**Background**

Car-body welding shops hold sheet panels in fixtures while robots weld them. They need a pneumatic power clamp: an air cylinder that swings an arm onto the panel and keeps it shut if the air fails. The maker is a machining firm with three-axis machines. Its blanks come from outside, and one fitter assembles each clamp at a bench with a hand press.

**Goals**

- 40 mm bore, 105° opening, and an arm that stands upright when closed.
- At 0.5 MPa, clamp with 1,200 N at 100 mm from the arm shaft (120 N m).
- Hold 380 N m when shut, with the air vented.
- Swing a 2.2 kg pressing block at 100 mm, in about one second each way, without a hard knock on opening.
- Release by hand when there is no air.
- Report open and clamped to the controller, and show both at the clamp.
- Offer other openings in 15° steps up to 120° with few changed pieces.
- Run one million cycles without regreasing.

**Constraints**

- 3,000 a year; works cost near €150, tooling included.
- Air 0.3 to 0.8 MPa, proof 1.2 MPa, G1/8 ports.
- 10 to 30 V DC; M12 four-pin A-coded plug, switching outputs PNP.
- Mass up to 2.5 kg.
- Up to 280 mm tall and 125 mm deep without the arm, and 65 mm wide with it, hose fittings excluded.
- Side mounting: four M6 at 35 x 25 mm with an 8 mm key. Front and rear mounting: faces 60 mm apart, four M6 at 25 x 25 mm, two 6 mm dowels.
- Arms must interchange on 16 mm square shaft ends. Pressing blocks fit 6 mm dowels and M6 screws in turn, 11 mm apart, on a face 15 mm off the shaft axis.
- Weld spatter and dust.

The designer's answer:

## What 380 N m does inside a small head

The piston gives 1,257 mm² x 0.5 MPa = 628 N. Clamping needs 120 N m and holding needs 380 N m. On a 25 mm crank, whose lever is 24.9 mm when closed, these are 4.8 kN and 15.2 kN. So the mechanism must multiply force almost eightfold at the end of the stroke, then hold 15.2 kN with no air. In the swing it only moves the block: 2.2 kg x 9.81 x 0.1 m = 2.2 N m.

## Multiplying the force and locking it

| Question | Option | At the brief's limits | Result |
|---|---|---|---|
| Drive | Rod straight on a 25 mm crank | 628 N x 25 mm = 16 N m | Far short of 120 N m |
| Drive | Sliding wedge | At friction 0.12 on two faces, even with no slope: 628 / 0.24 = 2.6 kN, or 65 N m | Too weak |
| Drive | Toggle link | Friction aside, the ratio rises without limit toward dead centre | Chosen |
| Side support | Sliding shoe on the fork | 4.8 kN x 0.12 = 576 N of drag | Eats the piston's 628 N |
| Side support | Rollers | Rolling drag only | Chosen |
| Housing | One piece with a side cover | Crank sweeps 34.5 mm radius, so the cover must carry a shaft bearing at up to 7.6 kN | A cover as strong as a housing |
| Housing | Two halves split in the swing plane | Each half carries one bearing and one roller | Chosen |

The rod runs 30 mm from the arm shaft. A 32 mm link joins the rod's fork to the crank and lies square to the rod at dead centre. The fork goes 0.6 mm further. A load on the shut arm then pushes the piston toward its closed stop with 15.2 kN x 0.6 / 32 = 285 N, so the clamp stays shut when vented.

The stroke for 105° is 61.6 mm. The last 15° take 19.7 mm of it, which is where the force builds. Elsewhere the piston moves at least 0.41 mm a degree, so the arm has about 15 N m or more for the swing.

## Carrying the link's push

The link presses the fork away from the shaft. A 10 mm pin takes this to two 20 mm rollers beside the fork. With the rollers centred 9.6 mm off the middle and the link 7.8 mm thick, the pin bends with 7.6 kN x 7.65 mm = 58 N m, or 592 MPa. Bearing steel at 60 HRC carries that, as it yields only above about 1,500 MPa.

Each roller runs on 24 needles rated 7.7 kN static, against 7.6 kN. Near dead centre the rollers bear on a hardened plate that spans both halves and spreads 15.2 kN to about 22 MPa on the aluminium. The opposite groove wall falls away by 0.15 mm, which keeps the rollers free to turn.

The link's 11 x 7.8 mm waist sees 178 MPa. Each eye has a grease hole on its unloaded side.

## An arm without rattle when shut

A pad on the crank wedges against a hard steel block. The toggle is 0.04 mm longer than its room, which I estimate gives 2.7 kN. Ordinary tolerances cannot hold 0.04 mm over this chain, so the block comes in thicknesses from 4.92 to 5.08 mm in 0.02 mm steps, and each head is gauged for its own.

Shaft and crank are one forging, so no joint between them carries 380 N m. Each 16 mm square takes half: 190 N m / (0.208 x 16³) = 223 MPa, neglecting its turned-off corners. The arm straddles the head and seats in vees on both squares. Each cap closes on one side and keeps a 2 mm gap on the other, so the gap-side screw removes the play.

Pressing blocks sit on the face that leads as the arm closes, 15 mm off the axis, so the bar's 20 mm lie behind that face; ahead of it they would put the leading face 35 mm off. Opened 120°, a bar that starts 70 mm from the shaft would run about 2 mm into the housing. This one starts at 75 mm, and the row of holes moves out with it, as the first hole has only 3.5 mm of wall to spare. The cheeks slope down from the hub to a height of 10 mm at the bar, and pass the side pads at 120° with 1.5 mm to spare. Where they are weakest, 380 N m held at 100 mm bends them with 3.8 kN x 32 mm / 320 mm³ = 380 MPa, against the 600 MPa or so at which hardened cast 42CrMo4 yields.

## Ends of the stroke, and a way out

When closed, the piston's hub lands in the front cover. When open, the rod's end meets a hollow screw in the rear cover, and the length of that screw sets the angle. Exhaust air leaves through the screw until a seal under the piston slides over its nose. For the last 10.5 mm the air must pass a 0.6 mm bleed.

A spring-loaded pin stands above the fork. The link lifts it 8 mm as the clamp locks, and a hammer blow on it drives the link back over dead centre.

## Air and signals

The two working ports face the same side. The other half has a third port, plugged. Drilled passages in the front cover lead to the rod side. Outside flow controls set one second a stroke, or 62 mm/s.

Two bought inductive heads look at a lug on the fork across 0.8 mm. Seeing the fork rather than the arm shows whether the toggle has reached dead centre. Their leads run down a moulded channel to a potted board with three lamps and the M12 plug. No cable crosses a moving joint. A steel guard above the box shields it from falling spatter.

## Pieces for 3,000 a year

The cost aim argues against milling the housing halves from solid plate: the outside is forged, and only the joint face, seats, pockets, holes and mounting faces are cut. It also favours bought needles, dowels, rod bushes and sensing heads.

| Pieces | Material | Process | What it asks of the shape |
|---|---|---|---|
| Housing halves | Aluminium 6061-T6 | Forged, milled, hard anodised | 3° draft from the joint face |
| Barrel | Aluminium 6063-T6 | Drawn tube, turned, anodised | Round, no ports |
| Covers, piston core, cushion body | Aluminium 6061-T6 | Turned or milled | Open bores |
| Piston seal | Rubber NBR | Moulded on its core | Parting between two lips |
| Rod | Steel C45 | Turned, ground, chromed | Threads at both ends |
| Fork, arm, caps | 42CrMo4 | Investment cast, milled, hardened | Stock on working faces |
| Shaft with crank | 42CrMo4 | Forged, turned, milled, ground | Centres at both ends |
| Link; guide plate, closed stop | 16MnCr5 | Laser cut and drilled; milled. All case hardened and ground | Flat parallel faces |
| Fork pin, rollers | 100Cr6 | Turned, hardened, ground | Plain rounds |
| Shaft bushes | Phosphor bronze | Turned | One chucking |
| Carrier, wiring box | PBT-GF30 | Injection moulded | 0.6° draft |
| Guard | Steel DC01 | Laser cut, bent, zinc plated | Two bends |

## One fitter, one half on the bench

1. Press the bush and dowels into the back half and lay it joint face up.
2. Build piston, rod, front cover, fork, link and shaft as one train and lay it in.
3. Add the front roller, guide plate, graded stop and lock pin. Close the front half with four M4 screws.
4. Slide on the barrel and rear cover, pull them up with four M5 screws, and fit the angle screw.
5. Set the clamped head in a gauge at dead centre. Pot the box, then screw on carrier and guard.
6. Fit the arm, tightening each cap's closed side first.

Arm, sensor and angle screw come off without opening the head.

## Check against the brief

| Target | Verdict |
|---|---|
| 40 mm bore, 105°, upright arm | Met |
| 120 N m at 0.5 MPa | To be tested; estimated to need 530 N of 628 N |
| Hold 380 N m vented | To be tested; the needles have only 1 % in hand, which any uneven share between the rollers uses up. If they dent, longer needles and wider rollers are needed |
| 2.2 kg at 100 mm | Met: about 15 N m at 0.5 MPa, and still about 8 N m when opening at 0.3 MPa, against 2.2 N m |
| One second, soft opening | To be tested; the cushion is fixed, with no adjusting needle. Smaller openings leave more air under the piston, which brakes less, so each needs its own trial |
| Release by hand | To be tested; the shut arm's bar stands 25 mm from the lock pin's axis, and the heads of the block's screws behind it 19 mm, which limits the hammer's size |
| Signals and display | Met: two PNP outputs, three lamps |
| Other angles to 120° | Met with side or front mounting: another angle screw and a moved open head are enough. Missed at 120° on the rear face, as the open bar then hangs 2.4 mm behind it, in the way of any fixture plate. An arm with its bar farther out, and with cheeks that pass above the plate, has to be worked out for that, and isn't in the model |
| One million cycles | To be tested on the first grease; 0.04 mm of wear in eyes, needles and bushes would use up the stop's preload, and a harder-wearing pairing would then have to be found |
| 0.3 to 0.8 MPa | To be tested. At 0.3 MPa the rod side gives 343 N; unlocking after a 120 N m clamp needs an estimated 330 N, and more if the grease is poor. Should it stick, the link's pins need a low-friction coating |
| 1.2 MPa proof | To be tested; 1,508 N over four tie screws |
| Electrical supply and plug | Met. At 10 V a diode in series would leave the heads less than their rated 10 V, so they take the supply straight and are bought with their own reverse-polarity protection. The diode serves the green lamp alone |
| 2.5 kg | Met: 2.05 kg |
| 280 x 125 x 65 mm | Met: 251 mm with the lock pin up, 112.5 mm, and 56.5 mm over the arm screws |
| Ports, mountings, squares | Met: G1/8; M6 at 35 x 25 mm with an 8 mm key; faces 60 mm apart with M6 at 25 x 25 mm and two 6 mm dowels; 16 mm squares. Under the arm opened 105°, a fixture plate on the rear face may reach 165 mm above the clamp's foot and 20 mm back, if no screw head stands behind the bar's inmost hole |
| Block holes, face 15 mm off the axis | Met, on the face that leads as the arm closes: 6 mm dowel and 7 mm screw holes in turn, 11 mm apart |
| Spatter and dust | To be tested. The guard covers the wiring box only from above, the carrier's plastic back is open to the rear, and the joint faces and carrier slot have no seal against fine dust. A steel back for the carrier and seals for both gaps have yet to be drawn |
| €150 | Not costed; forged blanks, drawn tube and bought standard pieces serve it. Blank prices, machining times and tooling have to be added up before release |

Grading the stop costs a gauging step on every clamp. I accept that for an arm without play.

design.py (build123d, millimetres) builds the pieces and their assembly, and ends with product, the parts list, where each made piece names the folder of its shop programs. Its other words: bodies: what moves as one, the first standing still; joins: how the copies of a body hold; joints: a tree, each at 0 in the pose drawn; stops: copies that meet at the end of a range; loops: pins that close a linkage; followers: pushed along until they touch; springs: their two ends; cables: drawn only; order: each copy with the way it comes from, and how far; show: about six seconds of the product at work; stands: false if it is held, hung or bolted down; mounted: what a wall, door or bench holds; in_place: wound, tied or threaded where it sits; yearly: how many are made in a year; spec: the ratings, loads, sizes and flows of such a product; drives: what moves each axis; tools: tool points with their payload. Part 1 of 2:

FILE: design.py
"""Pneumatic toggle-lock power clamp: 40 mm bore, 105 degrees of opening, vertical centre arm, inductive sensor."""

import functools
import math
from typing import NamedTuple

from build123d import *


class Bore(NamedTuple):
    """A blind hole: d to depth, then the drill alone to drilled; lead is the chamfer at its mouth."""
    d: float
    depth: float
    drill: float
    drilled: float
    pitch: float = 0
    lead: float = 0.3


def tapped(d, pitch, depth):
    return Bore(d, depth, round(d - pitch, 2), depth + 2 * pitch, pitch)


def reamed(d, depth):
    return Bore(d, depth, round(d - 0.2, 1), depth + 0.7)


# Toggle: the rod is the z axis, the arm shaft lies along y
SHAFT_X, SHAFT_Z = 30, 193.5
CRANK, LINK = 25, 32  # between centres
OVER_CENTRE = 0.6  # the fork's travel past dead centre
OPENING, POSE = 105, 65  # the arm's angles from closed
LEAN = math.degrees(math.asin((LINK - SHAFT_X) / CRANK))  # of the crank when closed


def crank_pin_at(angle):
    turn = math.radians(LEAN - angle)
    return SHAFT_X + CRANK * math.sin(turn), SHAFT_Z + CRANK * math.cos(turn)


CLOSED_Z = crank_pin_at(0)[1] + OVER_CENTRE  # of the fork pin


def stroke(angle):
    x, z = crank_pin_at(angle)
    return CLOSED_Z - z + math.sqrt(LINK**2 - x**2)


PIN_D, PIN_TIGHT, PIN_FREE = 10, 9.98, 10.04  # link pins and their holes
EYE_R, CLEVIS_GAP = 8.5, 8.1
LINK_T, LINK_WAIST, LINK_BLEND, GREASE_D = 7.8, 11, 8, 2.5
FORK_W, FORK_DROP, FORK_SLOT = 13, 23.5, 9.5
LUG_X, LUG_H, LUG_R = -14.2, 4, 3.5  # what the sensing heads see across 0.8
ROLLER_D, ROLLER_W, ROLLER_Y = 20, 6, 6.6
NEEDLES, NEEDLE_D, NEEDLE_L = 24, 1.5, 5.8  # DIN 5402-3, in each roller: 7.7 kN static, for 7.6 kN at 380 N m
PIN_HEAD, PIN_TIP_Y = (16, 1), 13.8  # the fork pin's head, and the DIN 988 ring on its tip, shut the needles in
PRELOAD = 0.04  # at dead centre the toggle is this much longer than its room, with all play taken up: about 2.7 kN on the closed stop
CRANK_W, CRANK_HUB_R, CRANK_EYE_R, CRANK_SLOT_R = 15.8, 12, 9.5, 13
CRANK_PIN_L = 16
STOP_PAD_X, STOP_PAD_Z = 13, (25, 30)  # from the shaft, closed; beyond the crank pin, so that the preload seats the journals too
JOURNAL_D, JOURNAL_END = 19.96, 18.2  # the shoulders place the arm, and keep its screw heads off the hub pads
SQUARE, SQUARE_CORNERS, SQUARE_LEAD = 16, 19.6, 0.8
CENTRE_HOLE, INDEX_LINE, INDEX_DEPTH = 3, (3, 8), 0.3

# Housing
DRAFT, EDGE_R, BLEND_R = 3, 1.5, 2
BLOCK_Y, HEAD_Y, PAD_Y = 25, 16.5, 17  # half thicknesses
BOTTOM_Z, STEP_Z, SHOULDER_Z, TOP_Z = 92, 125, 166.5, 240.5
SENSOR_X, FRONT_X, NECK_X = -34.5, 33, 30
HEAD_OUTLINE = [(-33.5, 160), (32, 160), (38.5, 172, 8), (52, 182.5, 18), (52, TOP_Z, 11), (-33.5, TOP_Z, 27)]
LEDGE_X, LEDGE_FALL = 17.5, 18  # the side pad's top edge falls away outside LEDGE_X, degrees
PAD_R, PAD_HUB_R, PAD_Z = 28.5, 17, (169, 198)
KEY_W, KEY_DEPTH, KEY_Z = 8, 3.5, 139.5  # for the fixture's 8 mm key
SIDE_PITCH = (35, 25)
END_Y, END_Z, END_PITCH = 12.5, 146.5, 25  # front and rear mounting faces
MOUNT_HOLE, MOUNT_DOWEL = tapped(6, 1, 10), reamed(6, 8)  # M6 screws and ISO 8734 dowels of the fixture
LABEL, LABEL_Z, LABEL_DEPTH = (30, 13), 101.5, 0.4
PORT_AT = (25, 117)
PORT = Bore(9.728, 8.5, 8.8, 10, 0.907)  # the two working ports: G1/8 to ISO 1179-1, each on an open flat of 16 or more
SPARE_PORT = PORT._replace(depth=7.5, drilled=9)  # G1/8 to ISO 16030, sunk for its plug
PORT_FACE_D, PORT_FACE_DEPTH = 15.2, 2
AIR_X, AIR_D, AIR_L = 22.5, 3.5, 3  # from the port to the front cover
FACE_RING = (7.8, 1.1)  # that passage's O-ring seat grips the ring by 0.2, so that it stays in face down
UPPER_SCREWS, LOWER_SCREWS = [(-22, 225.5), (41.5, 233)], [(-25, 105), (27, 105)]
SCREW_CLEAR, SCREW_SINK_D, SCREW_SINK = 4.5, 8, 4.8
SCREW_HOLES = tapped(4, 0.7, 9.7), tapped(4, 0.7, 11.2)  # upper, lower
DOWELS, DOWEL_D, DOWEL_L = [(17, 235), (17, 141)], 5, (14, 24)  # the long one and the shaft place the front half before it meets the inserts
DOWEL_TIGHT, DOWEL_SLIP = reamed(4.98, 8), [reamed(5.03, length - 7) for length in DOWEL_L]
LEAD_IN = 0.5  # at the mouths of track, pocket and slots, and on the inserts' ends
ROOM_Y, ROOM_X, ROOM_FOOT, ROOM_TOP = 9, -16, 126.5, 229.5  # the linkage's room
ROD_WAY_X, ROD_WAY_Z = 12, (117, 134)  # from the front cover up to that room, as deep as the sensor slot: its floors keep the rod bush and its seal in against the air
LOCK_GUIDE = 5.5  # the roof over the spring guides the lock pin and takes the hammer's blow
SPRING_TOP = TOP_Z - LOCK_GUIDE
ROOM_OUTLINE = [(ROOM_X, ROOM_FOOT, 3.5), (ROD_WAY_X, ROOM_FOOT, 3.5), (ROD_WAY_X, 146, 10), (19.5, 168, 6), (46, 183, 15), (46, 201, 10), (44, 206, 10), (44, 225, 5),
                (37, ROOM_TOP, 5), (7, ROOM_TOP, 1), (7, SPRING_TOP, 3.2), (-7, SPRING_TOP, 3.2), (-7, 207), (ROOM_X, 207, 3.5)]
TRACK_X, TRACK_Y, TRACK_BOTTOM, TRACK_MOUTH = 10.05, 12.8, 137.5, (142, 202)  # roller groove, and where the rollers are laid in
TRACK_RELIEF = 0.15  # its wall on the shaft's side falls away toward the top, so that the rollers stay free opposite the guide plate
PIN_GROOVE_X, PIN_GROOVE_Y = 8.25, 14  # in the track's floor, for the fork pin's ends
INSERT_T, INSERT_BEVEL, INSERT_PLAY, INSERT_SLOT_R = 5, 2, 0.2, 2.1  # guide plate and closed stop; the upper end of each stands in a slot of full depth
GUIDE_Z, GUIDE_Y, GUIDE_SLOT = (204, 233.5), 14.5, 5.1
STOP_Z, STOP_Y, STOP_SLOT = (212, 228.5), 12, 5.1
STOP_GRADES = (4.92, 5.08, 0.02)  # the stop is ground to these thicknesses, from, to and step; each head is gauged for the one that gives PRELOAD
BUSH_D, BUSH_END, BUSH_FLANGE = 23, 14, (30, 8, 9.5)  # the bush's seat; its flange's diameter and two faces
BUSH_TIGHT, BUSH_BORE = 0.06, 20.05  # pressing closes the bore to 20
SEAL_END, SEAL_LIP_D = 16.2, 20.4
SLOT_Y, SLOT_Z = 7, (112, 205.5)  # for the sensor carrier
REST_Y, REST_Z = 5.4, (180, 198)  # the carrier's free end bears here, so that a push can't bend it into the fork
CARRIER_HOLE = tapped(3, 0.5, 9.5)

# Cylinder
BORE_D, BARREL_D, PILOT_D, SEAT_D = 40, 45, 42.9, 43
SPIGOT_D = 39.9  # of both covers
COVER_W, COVER_H, COVER_R, COVER_BEVEL = 50, 18, 3, 0.6
TIE_PITCH, TIE_CLEAR, TIE_SINK_D, TIE_SINK = 38, 5.5, 9.5, 9.5  # the square of ISO 15552
TIE_HOLE = tapped(5, 0.8, 8.8)
REAR_TOP, RING_GROOVE = 22.4, (37.6, 19.2, 2)  # the rear cover's spigot fills the bore up to the piston's place at 120 degrees; groove diameter, foot, width
FLOOR_D, FLOOR_Z = 25, 16  # its room for the cushion body
REAR_PORT_Z, REAR_AIR_Z = COVER_H / 2, 6.4
BLEED_D, BLEED_Z = 0.6, 17.3  # the cushion's bleed, in the angle screw
ANGLE_HEAD_D, ANGLE_SEAT_Z, ANGLE_BORE_D, ANGLE_THREAD_Z = 16, 4.3, 12.2, 8
ANGLE_THREAD, ANGLE_PITCH, ANGLE_NOSE_D, ANGLE_NECK_D = 10, 1, 8, 8
ANGLE_SOCKET, ANGLE_SLOT, ANGLE_AIR_Z = (5, 2.5), (1.5, 1.2), 6.1
GLAND_Z, SPIGOT_H, FLANGE_TOP, GLAND_H = 101, 5, 9, 22  # front cover
TONGUE_X, TONGUE_Y, TONGUE_R, TONGUE_FOOT, TONGUE_BEVEL = -13, 11.5, 30, 9.5, 2
HUB_ROOM, ROD_CLEAR_D, ROD_BUSH_D, ROD_SEAL_Z, ROD_BUSH_L = (17, 6), 12.5, 18, 9, 8
GLAND_AIR_X, INNER_AIR_D = 11.5, 3.2  # the slanted passage's mouth; its size, and that of the angle screw's
ROD_D, ROD_THREAD, ROD_PITCH, ROD_ENDS = 11.95, 8, 1.25, (10, 12)
CORE_D, CORE_H, CORE_RIB, CORE_HUB = 32, 10, (35.2, 3), (16, 6.5)  # piston
CORE_KEY_HOLE, CORE_KEY_X = Bore(3, 4, 3, 4), 12  # for a pin spanner
CUSHION_D, CUSHION_H, CUSHION_FLOOR, CUSHION_BORE = 24, 6.5, 1, 9.5
CUSHION_BOSS, CUSHION_TIGHT = (19, 5.4), 0.07  # under the core, for the cushion body
CUSHION_SEAT, CUSHION_SEAL_H = (14, 4.2), 4  # in that boss, open until the body is pressed on
LOCK_D, LOCK_HEAD, LOCK_LIFT, CLIP_GROOVE = 5.9, (10, 2.5), 8, (5, 1.5, 0.8)  # lock pin
SPRING_D, SPRING_WIRE, SPRING_COILS, SPRING_FREE = 7.5, 0.45, 5, 19

# Arm: x along the bar from the shaft, z the way the arm closes
ARM_L, ARM_OFFSET, BAR, ARM_Y, CHEEK_T = 122, 15, 20, 28, 9.5  # the offset is that of the bar's leading face, where the pressing blocks sit
CROSS_BAR, CHEEK_Z, HUB_X, ARM_PLAN_R = (75, 87), (4.5, 14.5), 22, (3, 3)  # clear of the neck and the side pads up to 120 degrees
ARM_OUTLINE = [(-HUB_X, 0), (HUB_X, 0), (HUB_X, CHEEK_Z[0], 2), (CROSS_BAR[1], CHEEK_Z[0]), (CROSS_BAR[1], CHEEK_Z[1]), (68, CHEEK_Z[1], 15), (2.5, 34.5, 10), (-HUB_X, 10.5, 15)]
BAR_HOLE_X, BAR_HOLE_PITCH, BAR_DOWEL_D, BAR_BOLT_D = 115, 11, 6, 7  # dowels 6 H7 and M6 clearance, in turn
VEE_R, CAP_PITCH, CAP_CLEAR, ARM_HOLE = 2, 30, 6.6, tapped(6, 1, 10.2)  # the vee's root begins past the square's flats
CAP_EAR, CAP_BACK, CAP_BACK_X, CAP_R, CAP_GAP, WASHER_T = 11.5, 20, 8, 2, 2, 1.6

# Sensor: x across the housing, y up from the base's lower edge, z into the housing from its rear face
SENSOR_Z, WALL, MOULD_DRAFT = 92.5, 2, 0.6
FLOOR_R = 0.5  # where walls meet floors inside the mouldings
BASE_W, BASE_H, BASE_T = 44, 32, 6.5
BASE_SCREW_X, BASE_SCREW_Y, BASE_CLEAR = 17.5, 28.7, 3.4
STRIP_W, STRIP_WALL, STRIP_BACK, STRIP_RIM = 13.8, 1.6, 4.9, 15
RIB_W, RIB_TOP, RIB_BOSS_D, RIB_HOLE = 3.4, 13.5, 6.4, (2.3, 7)
HEAD_SIZE, HEAD_SPOT, HEAD_SCREW, HEAD_SEAT = (10, 18, 6), 4, 6, 3.3  # the spot from its top, the screw below the spot
HEAD_TRIM = 0.7  # each way, in the head's slot
POST_AT, POST_D, POST_H, POST_CLEAR = (10, 8.7), 9.5, 10, 5.4  # carries the board and the box
POST_INSERT = (6, 6)  # the brass M5 insert's diameter and length
WINDOW = (-5.5, 7, 14, 19.2)  # for the leads
BOX_W, BOX_Y, BOX_DEPTHS, BOX_STEP_X, BOX_FLOOR = 36, (0.5, 21.5), (19, 15.5), 1, 3  # the box sits with its plug down and doesn't swivel
PLUG_X, PLUG_Z, PLUG_THREAD, PLUG_PITCH, PLUG_FACE = -9.5, -16.5, 10, 0.75, (15, 0.5)  # M12 plug with an M10 x 0.75 tail
PLUG_TAIL, PLUG_COLLAR, PLUG_NUT, PLUG_CLEAR = 5.5, (13, 2), (12, 2), 10.1  # collar and nut: across flats, height
PLUG_RING = (12.6, 0.75)  # seat of the O-ring under the collar
POTTING_TOP = -8.5  # 2 short of the box's rim and 5 over the board's sockets
LAMPS, LAMP_D = [(4.5, 16.5), (8.7, 16.5), (12.9, 16.5)], 2.8
BOARD_T, BOARD_HOLE = 1, 5.4
BOARD_OUTLINE = [(-3, 4, 1), (15.4, 4, 1), (15.4, 19, 1), (-15.4, 19, 1), (-15.4, 11.5, 1), (-3, 11.5, 1)]
SOCKETS = {"plug": (-10.3, 15.8), "open": (-2.7, 15.8), "clamped": (4.4, 16)}
DIODE_AT, CAPACITOR_AT, RESISTOR_Y = (-10.3, 13.6), (-6.3, 14.4), 14.5  # under the board
SOCKET_ROOM, DIODE_ROOM, CHIP_ROOM = (6.9, 4.3, 2.9), (4.3, 1.9, 2.5), (2.5, 1, 0.9)  # what the board's parts take out of the resin
GUARD_T, GUARD_R, GUARD_W, GUARD_Y, GUARD_OUT = 1.2, 1.2, 45, 22.1, -26
GUARD_NOTCH, GUARD_NOTCH_Z, GUARD_LEG = (4, 18.5), -21.5, 8
GUARD_SLOTS, GUARD_SLOT, GUARD_SLOT_Z = (-3, 12), (6, 1.6), -15

# Sizes that follow from these
PIN_PLAY = (PIN_FREE - PIN_D) / 2  # a side, in each eye of the link and in the needles
LINK_EYES = [(-PIN_PLAY, 0), (LINK + PIN_PLAY, 0)]  # pressed against their inner sides, the pins stand LINK apart
ROLLER_BORE = PIN_FREE + 2 * NEEDLE_D
PIN_HEAD_Y = ROLLER_Y + ROLLER_W + 0.1
GUIDE_X = PIN_PLAY - ROLLER_D / 2  # the plate's face: under load it holds the fork pin on the rod's axis
STOP_X = SHAFT_X + STOP_PAD_X - PRELOAD
BARREL_Z = (COVER_H, GLAND_Z + SPIGOT_H)
POCKET_Y = TONGUE_Y + 0.1
ROD_Z = GLAND_Z + HUB_ROOM[1]  # the rod's lower shoulder, closed
ROD_L = CLOSED_Z - FORK_DROP - ROD_Z
ANGLE_TIP_Z = ROD_Z - ROD_ENDS[0] - stroke(OPENING)
LOCK_Z = CLOSED_Z + EYE_R - LOCK_LIFT
CLIP_Z = LOCK_Z + CLIP_GROOVE[1] + 0.1
SPRING_Z = CLIP_Z + 0.7
VEE = SQUARE / math.sqrt(2)
CHEEK_Y = ARM_Y - CHEEK_T / 2
SIDE_HOLES = [(x * SIDE_PITCH[0] / 2, KEY_Z + z * SIDE_PITCH[1] / 2) for z in (-1, 1) for x in (-1, 1)]
END_HOLES = [END_Z - END_PITCH / 2, END_Z + END_PITCH / 2]
TIES = [(x * TIE_PITCH / 2, y * TIE_PITCH / 2) for y in (-1, 1) for x in (-1, 1)]
BAR_HOLES = [BAR_HOLE_X - k * BAR_HOLE_PITCH for k in range(4)]
CAP_SCREWS = [(x * CAP_PITCH / 2, y * CHEEK_Y) for x in (1, -1) for y in (-1, 1)]
BASE_SCREWS = [(x * BASE_SCREW_X, BASE_SCREW_Y) for x in (-1, 1)]
BOARD_Z = -BASE_T - POST_H - BOARD_T
UP = (Align.CENTER, Align.CENTER, Align.MIN)
DOWN = (Align.CENTER, Align.CENTER, Align.MAX)


def head_screw_y(angle):
    """Where the carrier holds a head. An open one faces the middle of the fork's lug; at 0, clamped, the lug's top edge reaches the spot only at dead centre."""
    spot = LUG_H / 2 - stroke(angle) if angle else LUG_H - OVER_CENTRE
    return CLOSED_Z - FORK_DROP + spot - HEAD_SCREW - SENSOR_Z


def outline(corners):
    """A face through corners (x, y) or (x, y, radius)."""
    with BuildSketch() as sketch:
        with BuildLine():
            Polyline([c[:2] for c in corners], close=True)
        make_face()
        for x, y, r in (c for c in corners if len(c) > 2):
            fillet(sketch.vertices().sort_by_distance((x, y, 0))[0], r)
    face = sketch.face()
    return Sketch([face if face.normal_at().Z > 0 else -face])


def span(x0, x1, y0, y1, r=0):
    return outline([(*c, r) if r else c for c in ((x0, y0), (x1, y0), (x1, y1), (x0, y1))])


def revolved(profile):
    """A solid about z from its half section (radius, z)."""
    with BuildPart() as part:
        with BuildSketch(Plane.XZ):
            add(outline(profile))
        revolve(axis=Axis.Z)
    return part.part


def hole(bore, flat=False):
    """What the drill and the tap or reamer take away, downward from z = 0."""
    r, core = bore.d / 2, bore.drill / 2
    point = 0 if flat else core / math.tan(math.radians(59))
    below = [(core, -bore.depth), (core, -bore.drilled)] if bore.drilled > bore.depth else []
    return revolved([(0, 0), (r + bore.lead, 0), (r, -bore.lead), (r, -bore.depth), *below, (0, -bore.drilled - point)])


def through(d, length, lead=0.3):
    """A through hole with both mouths chamfered, downward from z = 0."""
    return revolved([(0, 0), (d / 2 + lead, 0), (d / 2, -lead), (d / 2, lead - length), (d / 2 + lead, -length), (0, -length)])


def facing(at, normal):
    return Plane(at, z_dir=normal).location


def across(x, z, y=0):
    """A place whose z axis points to the front, along -y."""
    return Location((x, y, z), (90, 0, 0))


# ---------------------------------------------------------------- housing
def head_lobe():
    """The forged upper part of the front half, drafted from the joint face."""
    with BuildPart() as lobe:
        with BuildSketch(Plane.XZ):
            add(outline(HEAD_OUTLINE))
        extrude(amount=HEAD_Y, taper=DRAFT)
        fillet(lobe.faces().sort_by(Axis.Y)[0].edges(), EDGE_R)
    return lobe.part


def side_pad(height):
    """The side mounting pad before its edges are trimmed: a drafted top ledge that blends into the head."""
    wide, low = 45, 70
    fall = (wide - LEDGE_X) * math.tan(math.radians(LEDGE_FALL))
    with BuildPart() as pad:
        with BuildSketch(Plane.XZ):
            add(span(-wide - 5, wide + 5, low - 5, SHOULDER_Z + 5))
        extrude(amount=HEAD_Y)
        with BuildSketch(Plane.XZ.offset(HEAD_Y)):
            add(outline([(-wide, low), (wide, low), (wide, SHOULDER_Z - fall), (LEDGE_X, SHOULDER_Z, 10), (-LEDGE_X, SHOULDER_Z, 10), (-wide, SHOULDER_Z - fall)]))
        extrude(amount=height - HEAD_Y, taper=DRAFT)
        fillet(pad.faces().filter_by(Axis.Y).sort_by(Axis.Y)[1].inner_wires()[0].edges(), BLEND_R)
    return pad.part


def hub_pad_outline():
    with BuildSketch() as pad:
        with Locations((SHAFT_X, SHAFT_Z)):
            Circle(PAD_R)
        add(span(-PAD_R, 2 * PAD_R + SHAFT_X, *PAD_Z), mode=Mode.INTERSECT)
        with Locations((SHAFT_X, SHAFT_Z)):
            Circle(PAD_HUB_R)
        add(offset(outline(HEAD_OUTLINE), -3, mode=Mode.PRIVATE), mode=Mode.INTERSECT)
    return pad.sketch


def track_outline():
    corners = [(-TRACK_X, TRACK_BOTTOM), (TRACK_X, TRACK_BOTTOM), (TRACK_X + TRACK_RELIEF, ROOM_TOP), (-TRACK_X, ROOM_TOP)]
    return outline([(*corner, 4.5) for corner in corners])


def track_mouth_outline():
    return span(-TRACK_X, TRACK_X, *TRACK_MOUTH, 4.5)


def pin_groove_outline():
    return span(-PIN_GROOVE_X, PIN_GROOVE_X, TRACK_BOTTOM + 2, ROOM_TOP - 2, 6.5)


def guide_recess_outline():
    return span(GUIDE_X - INSERT_T, 0, GUIDE_Z[0], ROOM_TOP, INSERT_SLOT_R)


def guide_slot_outline():
    return span(GUIDE_X - INSERT_T, GUIDE_X - INSERT_T + GUIDE_SLOT, *GUIDE_Z, INSERT_SLOT_R)


def stop_slot_outline():
    return span(STOP_X + INSERT_T - STOP_SLOT, STOP_X + INSERT_T, *STOP_Z, INSERT_SLOT_R)


def tongue_pocket_outline():
    return span(TONGUE_X - 4, TONGUE_R + 0.3, GLAND_Z + FLANGE_TOP - 0.2, GLAND_Z + GLAND_H + 0.2, 3.5)


def rod_way_outline():
    return span(ROOM_X, ROD_WAY_X, *ROD_WAY_Z, 3.5)


def sensor_slot_outline():
    return span(SENSOR_X - 10, -TRACK_X, *SLOT_Z)


def slot_floor_outline():
    return sensor_slot_outline() - span(SENSOR_X + STRIP_RIM + 0.1, 0, *REST_Z)


@functools.cache
def housing_half():
    """What both halves share, lying at -y."""
    with BuildPart() as half:
        # lower block and neck, trimmed to their mounting faces
        add(side_pad(BLOCK_Y))
        with BuildSketch(Plane.XZ):
            add(span(SENSOR_X, FRONT_X, BOTTOM_Z, STEP_Z))
            add(span(-NECK_X, NECK_X, STEP_Z, PAD_Z[0]))
        extrude(amount=BLOCK_Y, mode=Mode.INTERSECT)
        add(head_lobe())
        with BuildSketch(Plane.XZ):
            add(span(-NECK_X - 10, -NECK_X, STEP_Z, SHOULDER_Z))
            add(span(NECK_X, NECK_X + 10, STEP_Z, SHOULDER_Z))
        extrude(amount=BLOCK_Y, mode=Mode.SUBTRACT)
        with BuildSketch(Plane.XZ.offset(HEAD_Y)):
            add(hub_pad_outline())
        extrude(amount=PAD_Y - HEAD_Y)
        # pockets from the joint face
        for shape, depth in ((outline(ROOM_OUTLINE), ROOM_Y), (track_outline(), TRACK_Y), (guide_recess_outline(), TRACK_Y), (guide_slot_outline(), GUIDE_Y),
                             (pin_groove_outline(), PIN_GROOVE_Y), (stop_slot_outline(), STOP_Y), (tongue_pocket_outline(), POCKET_Y), (sensor_slot_outline(), REST_Y),
                             (slot_floor_outline(), SLOT_Y), (rod_way_outline(), SLOT_Y)):
            with BuildSketch(Plane.XZ):
                add(shape)
            extrude(amount=depth, mode=Mode.SUBTRACT)
        # their lead-ins
        for shape, depth in ((guide_slot_outline(), 0), (stop_slot_outline(), 0), (tongue_pocket_outline(), 0), (track_mouth_outline(), ROOM_Y)):
            with BuildSketch(Plane.XZ.offset(depth)):
                add(shape)
                offset(amount=LEAD_IN)
            extrude(amount=2 * LEAD_IN, taper=45, mode=Mode.SUBTRACT)
        # seat of the shaft's bush and O-ring
        flange, seat, lip, floor = BUSH_FLANGE[0] / 2 + 0.25, BUSH_D / 2, SEAL_LIP_D / 2, BUSH_FLANGE[2]
        with Locations(across(SHAFT_X, SHAFT_Z)):
            add(revolved([(0, 0), (flange, 0), (flange, floor), (seat + 0.4, floor), (seat, floor + 0.4), (seat, SEAL_END), (lip, SEAL_END), (lip, PAD_Y), (0, PAD_Y)]), mode=Mode.SUBTRACT)
        # seat of barrel and front cover, and the lock pin's guide
        add(revolved([(0, BOTTOM_Z), (SEAT_D / 2 + 0.4, BOTTOM_Z), (SEAT_D / 2, BOTTOM_Z + 0.4), (SEAT_D / 2, GLAND_Z + FLANGE_TOP), (0, GLAND_Z + FLANGE_TOP)]), mode=Mode.SUBTRACT)
        with Locations((0, 0, SPRING_TOP)):
            Cylinder((LOCK_D + 0.1) / 2, TOP_Z - SPRING_TOP + 1, align=UP, mode=Mode.SUBTRACT)
        with Locations([facing((x, y, BOTTOM_Z), (0, 0, -1)) for x, y in TIES[:2]]):
            add(hole(TIE_HOLE), mode=Mode.SUBTRACT)
        # side face: key groove, mounting threads and label field
        with BuildSketch(Plane.XZ.offset(BLOCK_Y)):
            add(span(-NECK_X, NECK_X, KEY_Z - KEY_W / 2, KEY_Z + KEY_W / 2))
        extrude(amount=-KEY_DEPTH, mode=Mode.SUBTRACT)
        with BuildSketch(Plane.XZ.offset(BLOCK_Y)):
            with Locations((0, LABEL_Z)):
                Ellipse(LABEL[0] / 2, LABEL[1] / 2)
        extrude(amount=-LABEL_DEPTH, mode=Mode.SUBTRACT)
        with Locations([across(x, z, -BLOCK_Y) for x, z in SIDE_HOLES]):
            add(hole(MOUNT_HOLE), mode=Mode.SUBTRACT)
        # air passage to the port
        with Locations(across(AIR_X, PORT_AT[1])):
            Cylinder(AIR_D / 2, POCKET_Y + FACE_RING[1] + AIR_L, align=UP, mode=Mode.SUBTRACT)
            Cylinder(FACE_RING[0] / 2, POCKET_Y + FACE_RING[1], align=UP, mode=Mode.SUBTRACT)
        # front and rear mounting faces and the sensor's thread
        for way in (-1, 1):
            with Locations([facing((way * NECK_X, -END_Y, z), (way, 0, 0)) for z in END_HOLES]):
                add(hole(MOUNT_HOLE), mode=Mode.SUBTRACT)
            with Locations(facing((way * NECK_X, -END_Y, END_Z), (way, 0, 0))):
                add(hole(MOUNT_DOWEL), mode=Mode.SUBTRACT)
        with Locations(facing((SENSOR_X, -BASE_SCREW_X, SENSOR_Z + BASE_SCREW_Y), (-1, 0, 0))):
            add(hole(CARRIER_HOLE), mode=Mode.SUBTRACT)
    return half.part


def make_front_housing():
    with BuildPart() as half:
        add(housing_half())
        for screws, face in ((UPPER_SCREWS, HEAD_Y), (LOWER_SCREWS, BLOCK_Y)):
            with Locations([across(x, z, -face) for x, z in screws]):
                CounterBoreHole(SCREW_CLEAR / 2, SCREW_SINK_D / 2, SCREW_SINK)
        for (x, z), bore in zip(DOWELS, DOWEL_SLIP):
            with Locations(facing((x, 0, z), (0, 1, 0))):
                add(hole(bore), mode=Mode.SUBTRACT)
        with Locations(across(*PORT_AT, -BLOCK_Y)):
            Cylinder(PORT_FACE_D / 2, PORT_FACE_DEPTH, align=DOWN, mode=Mode.SUBTRACT)
        with Locations(across(*PORT_AT, PORT_FACE_DEPTH - BLOCK_Y)):
            add(hole(SPARE_PORT, flat=True), mode=Mode.SUBTRACT)
    return half.part


def make_back_housing():
    with BuildPart() as half:
        add(mirror(housing_half(), Plane.XZ, mode=Mode.PRIVATE))
        for places, bore in ((UPPER_SCREWS, SCREW_HOLES[0]), (LOWER_SCREWS, SCREW_HOLES[1]), (DOWELS, DOWEL_TIGHT)):
            with Locations([across(x, z) for x, z in places]):
                add(hole(bore), mode=Mode.SUBTRACT)
        with Locations(facing((PORT_AT[0], BLOCK_Y, PORT_AT[1]), (0, 1, 0))):
            add(hole(PORT, flat=True), mode=Mode.SUBTRACT)
    return half.part


# ---------------------------------------------------------------- cylinder
def barrel_profile():
    """Outside and bore, each from the bottom up."""
    length, neck = BARREL_Z[1] - BARREL_Z[0], BOTTOM_Z - 0.5 - BARREL_Z[0]
    pilot, r, bore = PILOT_D / 2, BARREL_D / 2, BORE_D / 2
    return ([(r - 0.3, 0), (r, 0.3), (r, neck), (pilot, neck), (pilot, length - 0.3), (pilot - 0.3, length)],
            [(bore + 0.3, 0), (bore, 0.8), (bore, length - 0.8), (bore + 0.3, length)])


def make_barrel():
    outside, bore = barrel_profile()
    with BuildPart() as barrel:
        add(revolved(outside + bore[::-1]))
    return barrel.part


def rear_cover_outline():
    return span(-COVER_W / 2, COVER_W / 2, -COVER_W / 2, COVER_W / 2, COVER_R)


def make_rear_cover():
    """The barrel stands on its solid top face, round a spigot."""
    head, bore, thread, spigot, room = ANGLE_HEAD_D / 2, ANGLE_BORE_D / 2, ANGLE_THREAD / 2, SPIGOT_D / 2, FLOOR_D / 2
    with BuildPart() as cover:
        extrude(rear_cover_outline(), COVER_H)
        chamfer(cover.edges().filter_by(Plane.XY), COVER_BEVEL)
        # spigot and its O-ring groove
        add(revolved([(0, COVER_H), (spigot, COVER_H), (spigot, REAR_TOP - LEAD_IN), (spigot - LEAD_IN, REAR_TOP), (0, REAR_TOP)]))
        add(ring_groove(*RING_GROOVE, BORE_D), mode=Mode.SUBTRACT)
        # angle screw's bore and thread, and the cushion body's room
        add(revolved([(0, 0), (head + 0.4, 0), (head, 0.4), (head, ANGLE_SEAT_Z), (bore, ANGLE_SEAT_Z), (bore, ANGLE_THREAD_Z), (thread, ANGLE_THREAD_Z), (thread, FLOOR_Z),
                      (room, FLOOR_Z), (room, REAR_TOP), (0, REAR_TOP)]), mode=Mode.SUBTRACT)
        with Locations([facing((x, y, 0), (0, 0, -1)) for x, y in TIES]):
            CounterBoreHole(TIE_CLEAR / 2, TIE_SINK_D / 2, TIE_SINK)
        # port and its passage
        with Locations(facing((0, COVER_W / 2, REAR_PORT_Z), (0, 1, 0))):
            add(hole(PORT, flat=True), mode=Mode.SUBTRACT)
        with Locations(facing((0, 0, REAR_AIR_Z), (0, 1, 0))):
            Cylinder(AIR_D / 2, COVER_W / 2 - PORT.depth, align=UP, mode=Mode.SUBTRACT)
    return cover.part


SPIGOT_GROOVE = (36.8, 1.2, 2.65)  # diameter, foot, width


def front_cover_profile():
    """Outside and bore, each from the piston's side up."""
    spigot, flange, room, seat = SPIGOT_D / 2, PILOT_D / 2, HUB_ROOM[0] / 2, ROD_BUSH_D / 2
    return ([(spigot - 0.4, 0), (spigot, 0.6), (spigot, SPIGOT_H), (flange, SPIGOT_H), (flange, TONGUE_FOOT), (TONGUE_R - TONGUE_BEVEL, TONGUE_FOOT),
             (TONGUE_R, TONGUE_FOOT + TONGUE_BEVEL), (TONGUE_R, GLAND_H - TONGUE_BEVEL), (TONGUE_R - TONGUE_BEVEL, GLAND_H)],
            [(room + 0.3, 0), (room, 0.3), (room, HUB_ROOM[1]), (ROD_CLEAR_D / 2, HUB_ROOM[1]), (ROD_CLEAR_D / 2, ROD_SEAL_Z), (seat, ROD_SEAL_Z), (seat, GLAND_H - 0.8), (seat + 0.4, GLAND_H)])


def tongue_outline():
    return outline([(TONGUE_X, -TONGUE_Y, 2), (TONGUE_R + 1, -TONGUE_Y), (TONGUE_R + 1, TONGUE_Y), (TONGUE_X, TONGUE_Y, 2)])


def ring_groove(d, foot, width, outside):
    return revolved([(d / 2, foot), (outside / 2, foot), (outside / 2, foot + width), (d / 2, foot + width)])


def make_front_cover():
    """Lies between the halves."""
    outside, bore = front_cover_profile()
    air_z = PORT_AT[1] - GLAND_Z
    with BuildPart() as cover:
        add(revolved(outside + bore[::-1]))
        add(ring_groove(*SPIGOT_GROOVE, BORE_D), mode=Mode.SUBTRACT)
        with BuildSketch(Plane.XY.offset(FLANGE_TOP)):
            Circle(TONGUE_R + 2)
            add(tongue_outline(), mode=Mode.SUBTRACT)
        extrude(amount=GLAND_H, mode=Mode.SUBTRACT)
        with Locations(across(AIR_X, air_z)):
            Hole(AIR_D / 2)
        with Locations(facing((AIR_X, 0, air_z), (GLAND_AIR_X - AIR_X, 0, -air_z))):
            Cylinder(INNER_AIR_D / 2, 2 * air_z, align=UP, mode=Mode.SUBTRACT)
    return cover.part


ANGLE_FOOT, ANGLE_GROOVE = 0.3, (13.6, 1.4, 1.85)  # the screw's end lies inside the cover; its O-ring groove


def angle_screw_profile():
    head, neck, thread, nose = ANGLE_HEAD_D / 2 - 0.05, ANGLE_NECK_D / 2, ANGLE_THREAD / 2, ANGLE_NOSE_D / 2
    return [(head - 0.3, ANGLE_FOOT), (head, ANGLE_FOOT + 0.3), (head, ANGLE_SEAT_Z - 0.3), (head - 0.3, ANGLE_SEAT_Z), (neck, ANGLE_SEAT_Z), (neck, ANGLE_THREAD_Z - 0.2),
            (thread, ANGLE_THREAD_Z - 0.2), (thread, FLOOR_Z), (thread - 0.7, FLOOR_Z + 0.7), (nose, FLOOR_Z + 0.7), (nose, ANGLE_TIP_Z - 1.5), (nose - 0.6, ANGLE_TIP_Z)]


def make_angle_screw():
    """The open stop, cut to length for 105 degrees. The air passes through it until the cushion seal covers its nose, then through its bleed. All of it is"""
    with BuildPart() as screw:
        add(revolved([(0, ANGLE_FOOT), *angle_screw_profile(), (0, ANGLE_TIP_Z)]))
        add(ring_groove(*ANGLE_GROOVE, ANGLE_HEAD_D), mode=Mode.SUBTRACT)
        with BuildSketch(Plane.XY.offset(ANGLE_FOOT)):
            RegularPolygon(ANGLE_SOCKET[0] / 2, 6, major_radius=False)
        extrude(amount=ANGLE_SOCKET[1], mode=Mode.SUBTRACT)
        with Locations((0, 0, ANGLE_FOOT)):
            Cylinder(ANGLE_SOCKET[0] / 2 + 0.05, ANGLE_SOCKET[1] + 0.6, align=UP, mode=Mode.SUBTRACT)
        with Locations((0, 0, ANGLE_TIP_Z)):
            Cylinder(INNER_AIR_D / 2, ANGLE_TIP_Z - ANGLE_AIR_Z - 0.6, align=DOWN, mode=Mode.SUBTRACT)
            Box(ANGLE_SLOT[0], ANGLE_NOSE_D, ANGLE_SLOT[1], align=DOWN, mode=Mode.SUBTRACT)
        with Locations(across(0, ANGLE_AIR_Z)):
            Cylinder(INNER_AIR_D / 2 - 0.05, ANGLE_NECK_D + 1, mode=Mode.SUBTRACT)
        with Locations(across(0, BLEED_Z)):
            Cylinder(BLEED_D / 2, ANGLE_NOSE_D, align=UP, mode=Mode.SUBTRACT)
    return screw.part


ROD_RELIEF = (6.2, 2)  # diameter and width, at each thread


def rod_end_profile(length):
    """A threaded end from its tip at z = length down to the rod's shoulder at z = 0, without the relief."""
    return [(ROD_THREAD / 2 - 0.8, length), (ROD_THREAD / 2, length - 0.8), (ROD_THREAD / 2, 0), (ROD_D / 2 - 0.3, 0), (ROD_D / 2, -0.8)]


def make_piston_rod():
    lower = [(r, -z) for r, z in rod_end_profile(ROD_ENDS[0])]
    upper = [(r, ROD_L + z) for r, z in rod_end_profile(ROD_ENDS[1])]
    with BuildPart() as rod:
        add(revolved([(0, -ROD_ENDS[0]), *lower, *upper[::-1], (0, ROD_L + ROD_ENDS[1])]))
        for foot in (-ROD_RELIEF[1], ROD_L):
            add(ring_groove(ROD_RELIEF[0], foot, ROD_RELIEF[1], ROD_D), mode=Mode.SUBTRACT)
    return rod.part


CORE_TOP = CORE_H + CORE_HUB[1]
CORE_FLOOR = CORE_TOP - ROD_ENDS[0] + 0.5  # the rod's end stands out of it, and alone meets the angle screw
CUSHION_SEAT_Z = CUSHION_SEAT[1] - CUSHION_BOSS[1]


def piston_core_profile():
    """Outside and bore, each from the bottom up."""
    r, rib, hub, thread = CORE_D / 2, CORE_RIB[0] / 2, CORE_HUB[0] / 2, ROD_THREAD / 2
    boss, foot, seat, room = (CUSHION_BOSS[0] + CUSHION_TIGHT) / 2, -CUSHION_BOSS[1], CUSHION_SEAT[0] / 2, CUSHION_BORE / 2
    low, high = (CORE_H - CORE_RIB[1]) / 2, (CORE_H + CORE_RIB[1]) / 2
    return ([(boss - 0.4, foot), (boss, foot + 0.6), (boss, 0), (r, 0), (r, low), (rib, low), (rib, high), (r, high), (r, CORE_H), (hub, CORE_H), (hub, CORE_TOP - 0.3), (hub - 0.3, CORE_TOP)],
            [(seat + 0.3, foot), (seat, foot + 0.3), (seat, CUSHION_SEAT_Z), (room, CUSHION_SEAT_Z), (room, CORE_FLOOR), (thread, CORE_FLOOR), (thread, CORE_TOP - 0.3), (thread + 0.3, CORE_TOP)])


def make_piston_core():
    outside, bore = piston_core_profile()
    with BuildPart() as core:
        add(revolved(outside + bore[::-1]))
        with Locations([(way * CORE_KEY_X, 0, CORE_H) for way in (-1, 1)]):
            add(hole(CORE_KEY_HOLE), mode=Mode.SUBTRACT)
    return core.part


LIP_R, WAIST_R, SEAL_INSET = BORE_D / 2 + 0.4, BORE_D / 2 - 0.2, 0.5  # the piston's lips stand 0.4 proud of the bore


def make_piston_seal():
    """Two lips, back to back, moulded round the core's rib. All of it is"""
    r, rib, low = CORE_D / 2, CORE_RIB[0] / 2, (CORE_H - CORE_RIB[1]) / 2
    lower = [(rib, low), (r, low), (r, SEAL_INSET), (17.6, SEAL_INSET), (17.9, 2.2), (18.7, 2.2), (19.2, SEAL_INSET), (LIP_R - 0.15, SEAL_INSET), (LIP_R, 1), (WAIST_R, low)]
    with BuildPart() as seal:
        add(revolved(lower + [(x, CORE_H - z) for x, z in lower[::-1]]))
    return seal.part


def cushion_profile():
    """Outside from the mouth up, and bore from the rim down."""
    r, seat, bore = CUSHION_D / 2, CUSHION_BOSS[0] / 2, CUSHION_BORE / 2
    return [(r - 0.4, 0), (r, 0.4), (r, CUSHION_H)], [(seat + 0.4, CUSHION_H), (seat, CUSHION_H - 0.4), (seat, CUSHION_FLOOR), (bore, CUSHION_FLOOR), (bore, 0.3), (bore + 0.3, 0)]


def make_cushion_body():
    """A cup that shuts the cushion seal in. The lips face the rear cover: they trap the air as the clamp opens, and let the supply past as it closes. All of it is"""
    outside, bore = cushion_profile()
    with BuildPart() as body:
        add(revolved(outside + bore))
    return body.part


# ---------------------------------------------------------------- toggle
def fork_outline(stock=0):
    foot = -FORK_DROP - stock
    with BuildSketch() as sketch:
        add(outline([(EYE_R, 0), (-EYE_R, 0), (-EYE_R, LUG_H - FORK_DROP, LUG_R), (LUG_X - stock, LUG_H - FORK_DROP), (LUG_X - stock, foot), (EYE_R, foot)]))
        Circle(EYE_R)
    return sketch.sketch


def make_fork():
    with BuildPart() as fork:
        with BuildSketch(Plane.XZ):
            add(fork_outline())
        extrude(amount=FORK_W / 2, both=True)
        with Locations((0, 0, -FORK_SLOT)):
            Box(2 * EYE_R + 1, CLEVIS_GAP, FORK_SLOT + EYE_R, align=UP, mode=Mode.SUBTRACT)
        with Locations(across(0, 0, -FORK_W / 2)):
            add(through(PIN_TIGHT, FORK_W), mode=Mode.SUBTRACT)
        with Locations((0, 0, -FORK_DROP)):
            add(revolved([(0, 0), (ROD_THREAD / 2 + 0.3, 0), (ROD_THREAD / 2, 0.3), (ROD_THREAD / 2, FORK_DROP - FORK_SLOT), (0, FORK_DROP - FORK_SLOT)]), mode=Mode.SUBTRACT)
    return fork.part


def link_outline():
    with BuildSketch() as sketch:
        add(span(0, LINK, -LINK_WAIST / 2, LINK_WAIST / 2))
        with Locations(LINK_EYES):
            Circle(EYE_R)
        fillet(sketch.vertices().filter_by_position(Axis.X, 1, LINK - 1), LINK_BLEND)
    return sketch.sketch


def make_link():
    with BuildPart() as link:
        extrude(link_outline(), LINK_T / 2, both=True)
        with Locations([(*at, LINK_T / 2) for at in LINK_EYES]):
            add(through(PIN_FREE, LINK_T), mode=Mode.SUBTRACT)
        # a store of grease on the unloaded side of each eye
        with Locations([facing((*at, 0), (way, 0, 0)) for at, way in zip(LINK_EYES, (-1, 1))]):
            Cylinder(GREASE_D / 2, EYE_R + 1, align=UP, mode=Mode.SUBTRACT)
    return link.part


def fork_pin_profile():
    """From the tip up to the head; z = 0 is the fork's middle."""
    r, head, top = PIN_D / 2, PIN_HEAD[0] / 2, PIN_HEAD_Y + PIN_HEAD[1]
    return [(r - 0.4, -PIN_TIP_Y), (r, 0.4 - PIN_TIP_Y), (r, PIN_HEAD_Y), (head, PIN_HEAD_Y), (head, top - 0.3), (head - 0.3, top)]


def make_fork_pin():
    """The needles' inner race. Its head carries the lower roller while the toggle is laid into the back half."""
    profile = fork_pin_profile()
    with BuildPart() as pin:
        add(revolved([(0, -PIN_TIP_Y), *profile, (0, profile[-1][1])]))
    return pin.part


def make_roller():
    """The needles' outer race."""
    with BuildPart() as roller:
        Cylinder(ROLLER_D / 2, ROLLER_W, align=UP)
        chamfer(roller.edges().filter_by(GeomType.CIRCLE), 0.3)
        with Locations((0, 0, ROLLER_W)):
            add(through(ROLLER_BORE, ROLLER_W, 0.1), mode=Mode.SUBTRACT)
    return roller.part


def insert_outline(slot):
    """The section of a hard insert, with bevels that clear the round corners of its slot."""
    with BuildSketch() as sketch:
        Rectangle(INSERT_T, slot[1] - slot[0] - INSERT_PLAY)
        chamfer(sketch.vertices(), INSERT_BEVEL)
    return sketch.sketch


def hard_insert(slot, depth):
    with BuildPart() as insert:
        extrude(insert_outline(slot), depth - INSERT_PLAY / 2, both=True)
        with BuildSketch(Plane.XZ) as ends:
            Rectangle(INSERT_T, 2 * depth - INSERT_PLAY)
            chamfer(ends.vertices(), LEAD_IN)
        extrude(amount=slot[1] - slot[0], both=True, mode=Mode.INTERSECT)
    return insert.part


def make_guide_plate():
    return hard_insert(GUIDE_Z, GUIDE_Y)


def make_closed_stop():
    """The middle one of its grades."""
    return hard_insert(STOP_Z, STOP_Y)


def crank_outline(pad_stock=0):
    """The crank points along +y; the stop pad stands upright when the crank leans at dead centre."""
    slope = math.asin((CRANK_HUB_R - CRANK_EYE_R) / CRANK)
    flank = [(CRANK_HUB_R * math.cos(slope), CRANK_HUB_R * math.sin(slope)), (CRANK_EYE_R * math.cos(slope), CRANK + CRANK_EYE_R * math.sin(slope))]
    low, high, face = *STOP_PAD_Z, STOP_PAD_X + pad_stock
    with BuildSketch() as sketch:
        Circle(CRANK_HUB_R)
        with Locations((0, CRANK)):
            Circle(CRANK_EYE_R)
        add(outline(flank + [(-x, y) for x, y in flank[::-1]]))
        with Locations(Rot(0, 0, LEAN)):
            add(outline([(6, low - 12), (STOP_PAD_X, low), *([(face, low + 2 * pad_stock), (face, high - pad_stock / 2)] if pad_stock else []), (STOP_PAD_X, high), (6, high + 2.5)]))
    return sketch.sketch


def shaft_end_profile():
    """From the end of the shaft in to the crank's side."""
    corner, journal = SQUARE_CORNERS / 2, JOURNAL_D / 2
    return [(corner - SQUARE_LEAD, ARM_Y), (corner, ARM_Y - SQUARE_LEAD), (corner, JOURNAL_END), (journal, JOURNAL_END - 0.6), (journal, CRANK_W / 2)]


def square_outline():
    with BuildSketch() as sketch:
        Rectangle(SQUARE, SQUARE, rotation=45 + LEAN)
    return sketch.sketch


def make_shaft():
    """Arm shaft and forked crank in one piece, along z."""
    end = shaft_end_profile()
    with BuildPart() as shaft:
        extrude(crank_outline(), CRANK_W / 2, both=True)
        with BuildSketch():
            add(span(-CRANK, CRANK, 0, 2 * CRANK))
            Circle(CRANK_SLOT_R, mode=Mode.SUBTRACT)
        extrude(amount=CLEVIS_GAP / 2, both=True, mode=Mode.SUBTRACT)
        add(revolved([(0, ARM_Y), *end, *[(r, -z) for r, z in end[::-1]], (0, -ARM_Y)]))
        with Locations((0, CRANK, CRANK_W / 2)):
            add(through(PIN_TIGHT, CRANK_W), mode=Mode.SUBTRACT)
        for way in (-1, 1):
            with BuildSketch(Plane.XY.offset(way * JOURNAL_END)):
                Circle(JOURNAL_D)
                add(square_outline(), mode=Mode.SUBTRACT)
            extrude(amount=way * ARM_Y, mode=Mode.SUBTRACT)
            add(revolved([(0, way * ARM_Y), (CENTRE_HOLE / 2, way * ARM_Y), (0, way * (ARM_Y - CENTRE_HOLE / 2 / math.tan(math.radians(30))))]), mode=Mode.SUBTRACT)
            # index line toward the joint of arm and cap
            with Locations(Rot(0, 0, LEAN) * Pos(0, sum(INDEX_LINE) / 2, way * ARM_Y) * Rot(0, 45, 0)):
                Box(INDEX_DEPTH * math.sqrt(2), INDEX_LINE[1] - INDEX_LINE[0], INDEX_DEPTH * math.sqrt(2), mode=Mode.SUBTRACT)
    return shaft.part


def shaft_bush_profile():
    """Outside and bore, each from the flange's thrust face out."""
    flange, r, bore = BUSH_FLANGE[0] / 2, (BUSH_D + BUSH_TIGHT) / 2, BUSH_BORE / 2
    back, length = BUSH_FLANGE[2] - BUSH_FLANGE[1], BUSH_END - BUSH_FLANGE[1]
    return [(flange, 0), (flange, back), (r, back), (r, length - 0.5), (r - 0.3, length)], [(bore + 0.4, 0), (bore, 0.4), (bore, length)]


def make_shaft_bush():
    outside, bore = shaft_bush_profile()
    with BuildPart() as bush:
        add(revolved(outside + bore[::-1]))
    return bush.part


def lock_pin_profile():
    r, head, neck = LOCK_D / 2, LOCK_HEAD[0] / 2, TOP_Z - LOCK_Z
    return [(r - 0.4, 0), (r, 0.4), (r, neck), (head, neck), (head, neck + LOCK_HEAD[1] - 0.8), (head - 0.8, neck + LOCK_HEAD[1])]


def make_lock_pin():
    """The link lifts it as the toggle locks; a blow on its head unlocks a vented clamp."""
    profile = lock_pin_profile()
    with BuildPart() as pin:
        add(revolved([(0, 0), *profile, (0, profile[-1][1])]))
        add(ring_groove(*CLIP_GROOVE, LOCK_D + 1), mode=Mode.SUBTRACT)
    return pin.part


def make_lock_spring():
    with BuildPart() as spring:
        add(ring_groove(SPRING_D - 2 * SPRING_WIRE, 0, SPRING_TOP - SPRING_Z, SPRING_D))
    return spring.part


# ---------------------------------------------------------------- arm
def vee_outline(stock=0):
    """The seat for half the shaft's square, with a round root."""
    vee = VEE - stock * math.sqrt(2)
    return outline([(-vee - 2, -2), (vee + 2, -2), (0, vee, VEE_R)])


def arm_casting(stock=0):
    """Cheeks, cross bar and bar, with stock on the bar's two faces and on the joint faces."""
    inner = ARM_Y - CHEEK_T
    plan = [(-HUB_X - 1, inner), (CROSS_BAR[0], inner, ARM_PLAN_R[0]), (CROSS_BAR[0], -inner, ARM_PLAN_R[0]), (-HUB_X - 1, -inner),
            (-HUB_X - 1, -ARM_Y), (CROSS_BAR[1], -ARM_Y, ARM_PLAN_R[1]), (CROSS_BAR[1], ARM_Y, ARM_PLAN_R[1]), (-HUB_X - 1, ARM_Y)]
    with BuildPart() as arm:
        with BuildSketch(Plane.XZ):
            add(outline([(x, z if z else -stock - 2, *r) for x, z, *r in ARM_OUTLINE]))
        extrude(amount=ARM_Y, both=True)
        extrude(outline(plan), 2 * BAR, both=True, mode=Mode.INTERSECT)
        fillet([e for e in arm.edges() if e.center().Z > 0 and not (e.geom_type == GeomType.LINE and abs(e.tangent_at().Z) > 0.99 and e.center().X > HUB_X + 1)
                and not (e.geom_type == GeomType.LINE and abs(e.tangent_at().Y) > 0.99 and e.center().X < CROSS_BAR[0] - 1)], 1)
        split(bisect_by=Plane.XY.offset(-stock))
        with BuildSketch(Plane.XY.offset(ARM_OFFSET - BAR - stock)):
            add(span(CROSS_BAR[0], ARM_L, -BAR / 2, BAR / 2, 1))
        extrude(amount=BAR + 2 * stock)
        # blends from the bar into the cross bar
        with BuildSketch(Plane.XY.offset(CHEEK_Z[0] + 1)):
            add(span(CROSS_BAR[1] - 1, CROSS_BAR[1] + ARM_PLAN_R[0], -BAR / 2 - ARM_PLAN_R[0], BAR / 2 + ARM_PLAN_R[0]))
            with Locations([(CROSS_BAR[1] + ARM_PLAN_R[0], way * (BAR / 2 + ARM_PLAN_R[0])) for way in (-1, 1)]):
                Circle(ARM_PLAN_R[0], mode=Mode.SUBTRACT)
        extrude(amount=CHEEK_Z[1] - CHEEK_Z[0] - 2)
    return arm.part


def make_arm():
    with BuildPart() as arm:
        add(arm_casting())
        with BuildSketch(Plane.XZ):
            add(vee_outline())
        extrude(amount=ARM_Y, both=True, mode=Mode.SUBTRACT)
        with Locations([facing((x, y, 0), (0, 0, -1)) for x, y in CAP_SCREWS]):
            add(hole(ARM_HOLE), mode=Mode.SUBTRACT)
        for places, d in ((BAR_HOLES[0::2], BAR_DOWEL_D), (BAR_HOLES[1::2], BAR_BOLT_D)):
            with Locations([(x, 0, ARM_OFFSET) for x in places]):
                add(through(d, BAR), mode=Mode.SUBTRACT)
    return arm.part

def cap_outline(stock=0):
    """One ear closes on the arm; the other keeps a gap, so that its screw draws the vees onto the square."""
    vee, gap = VEE - stock * math.sqrt(2), CAP_GAP - stock
    return outline([(HUB_X, stock), (vee + stock, stock), (0, -vee, VEE_R), (gap - vee, -gap), (-HUB_X, -gap), (-HUB_X, -CAP_EAR, 1), (-CAP_BACK_X, -CAP_EAR, CAP_R),
                    (-CAP_BACK_X, -CAP_BACK, 1), (CAP_BACK_X, -CAP_BACK, 1), (CAP_BACK_X, -CAP_EAR, CAP_R), (HUB_X, -CAP_EAR, 1)])


def make_cap():
    with BuildPart() as cap:
        with BuildSketch(Plane.XZ):
            add(cap_outline())
        extrude(amount=CHEEK_T / 2, both=True)
        with GridLocations(CAP_PITCH, 0, 2, 1):
            Hole(CAP_CLEAR / 2)
    return cap.part


# ---------------------------------------------------------------- sensor
STRIP_Y = (SLOT_Z[0] - SENSOR_Z + 0.2, SLOT_Z[1] - SENSOR_Z - 0.2)
SLOPE = math.tan(math.radians(MOULD_DRAFT))


def drafted(shape, z0, z1, end_r=0):
    """A prism from z0 to z1 that narrows by the mould's draft on its way; end_r rounds its far end."""
    with BuildPart() as part:
        with BuildSketch(Plane.XY.offset(z0)):
            add(shape)
        extrude(amount=z1 - z0, taper=MOULD_DRAFT)
        if end_r:
            fillet(part.faces().sort_by(Axis.Z)[-1 if z1 > z0 else 0].edges(), end_r)
    return part.part


def disc(at, d):
    with BuildSketch() as sketch:
        with Locations(at):
            Circle(d / 2)
    return sketch.sketch


def behind_strip(inset=0):
    """The room outside the strip's back and above the base; with inset, the walls there as well."""
    y, z, far = BASE_H - inset, STRIP_BACK + inset, 2 * STRIP_Y[1]
    with BuildPart() as room:
        with BuildSketch(Plane.YZ):
            add(outline([(y - BASE_T * SLOPE, -BASE_T), (far, -BASE_T), (far, z), (y + z * SLOPE, z)]))
        extrude(amount=BASE_W, both=True)
    return room.part


def make_sensor_carrier():
    """A hollow base on the housing's rear face, and a channel that reaches up its slot with the two heads."""
    floor, half, inner, corner = WALL - BASE_T, BASE_W / 2 - WALL, STRIP_W / 2 - STRIP_WALL, BASE_H - BASE_SCREW_Y
    hollow = [(-half, WALL, 1), (half, WALL, 1), (half, BASE_SCREW_Y - corner, 1), (BASE_SCREW_X - corner, BASE_SCREW_Y - corner, 2), (BASE_SCREW_X - corner, BASE_H - WALL, 1)]
    hollow += [(-x, y, r) for x, y, r in hollow[:1:-1]]
    channel = drafted(span(-inner - 0.1, inner + 0.1, STRIP_Y[0] - 1, STRIP_Y[1] - STRIP_WALL), STRIP_RIM, floor) - behind_strip(WALL)
    with BuildPart() as carrier:
        add(drafted(span(-BASE_W / 2, BASE_W / 2, 0, BASE_H, 1.5), 0, -BASE_T))
        add(drafted(outline(hollow), 0, floor, FLOOR_R), mode=Mode.SUBTRACT)
        # channel, rib and a hole for each opening angle
        add(drafted(span(-STRIP_W / 2, STRIP_W / 2, *STRIP_Y), floor, STRIP_RIM) - behind_strip() - channel)
        add(drafted(span(-RIB_W / 2, RIB_W / 2, head_screw_y(120), head_screw_y(0) + 7, 1), STRIP_BACK + WALL, RIB_TOP))
        angles = range(0, 121, 15)
        for angle in angles:
            add(drafted(disc((0, head_screw_y(angle)), RIB_BOSS_D), floor, RIB_TOP) - behind_strip(WALL))
        for angle in angles:
            add(drafted(disc((0, head_screw_y(angle)), RIB_HOLE[0] + 0.1), RIB_TOP, RIB_TOP - RIB_HOLE[1]), mode=Mode.SUBTRACT)
        # post with the brass insert, and two ribs that place the box
        add(drafted(disc(POST_AT, POST_D), -BASE_T, -BASE_T - POST_H))
        add(drafted(disc(POST_AT, POST_CLEAR), floor, -BASE_T - POST_H), mode=Mode.SUBTRACT)
        with Locations((*POST_AT, -BASE_T - POST_H)):
            Cylinder(POST_INSERT[0] / 2, POST_INSERT[1], align=UP, mode=Mode.SUBTRACT)
        edge = BOX_W / 2 - WALL - 0.15
        add(drafted(span(-edge, 1.2 - edge, BOX_Y[0] + BOX_FLOOR + 0.3, BOX_Y[1] - WALL - 0.3, 0.5), -BASE_T, -BASE_T - 1.5))
        add(drafted(span(edge - 1.2, edge, WINDOW[2], BOX_Y[1] - WALL - 0.3, 0.5), -BASE_T, -BASE_T - 1.5))
        add(drafted(span(*WINDOW, 1.5), floor, -BASE_T), mode=Mode.SUBTRACT)
        for at in BASE_SCREWS:
            add(drafted(disc(at, BASE_CLEAR + 0.15), 0, -BASE_T), mode=Mode.SUBTRACT)
    return carrier.part


def box_body(inset, floor):
    """The box's outside, or with inset and floor the room in it."""
    deep, shallow = (inset - BASE_T - depth for depth in BOX_DEPTHS)
    body = drafted(span(inset - BOX_W / 2, BOX_W / 2 - inset, BOX_Y[0] + floor, BOX_Y[1] - inset, 0.8), -BASE_T, deep, FLOOR_R)
    return body - drafted(span(BOX_STEP_X - inset, BOX_W, -BOX_W, BOX_W), deep, shallow)


def wiring_box_moulding():
    mouth = -BASE_T
    with BuildPart() as box:
        add(box_body(0, 0))
        add(box_body(WALL, BOX_FLOOR), mode=Mode.SUBTRACT)
        # boss that presses the board, and the lamps' holes
        add(drafted(disc(POST_AT, POST_D - 1), mouth - BOX_DEPTHS[1] + WALL, BOARD_Z))
        add(drafted(disc(POST_AT, POST_CLEAR + 0.1), BOARD_Z, mouth - BOX_DEPTHS[1]), mode=Mode.SUBTRACT)
        with Locations([(*at, mouth - BOX_DEPTHS[1]) for at in LAMPS]):
            Cylinder(LAMP_D / 2, WALL, align=UP, mode=Mode.SUBTRACT)
    return box.part


PLUG_Y = BOX_Y[0] + PLUG_FACE[1]


def make_wiring_box():
    with BuildPart() as box:
        add(wiring_box_moulding())
        with Locations(facing((PLUG_X, PLUG_Y, PLUG_Z), (0, -1, 0))):
            Cylinder(PLUG_FACE[0] / 2, 1, align=UP, mode=Mode.SUBTRACT)
            Cylinder(PLUG_RING[0] / 2, PLUG_RING[1], align=DOWN, mode=Mode.SUBTRACT)
            Cylinder(PLUG_CLEAR / 2, BOX_FLOOR + 1, align=DOWN, mode=Mode.SUBTRACT)
    return box.part
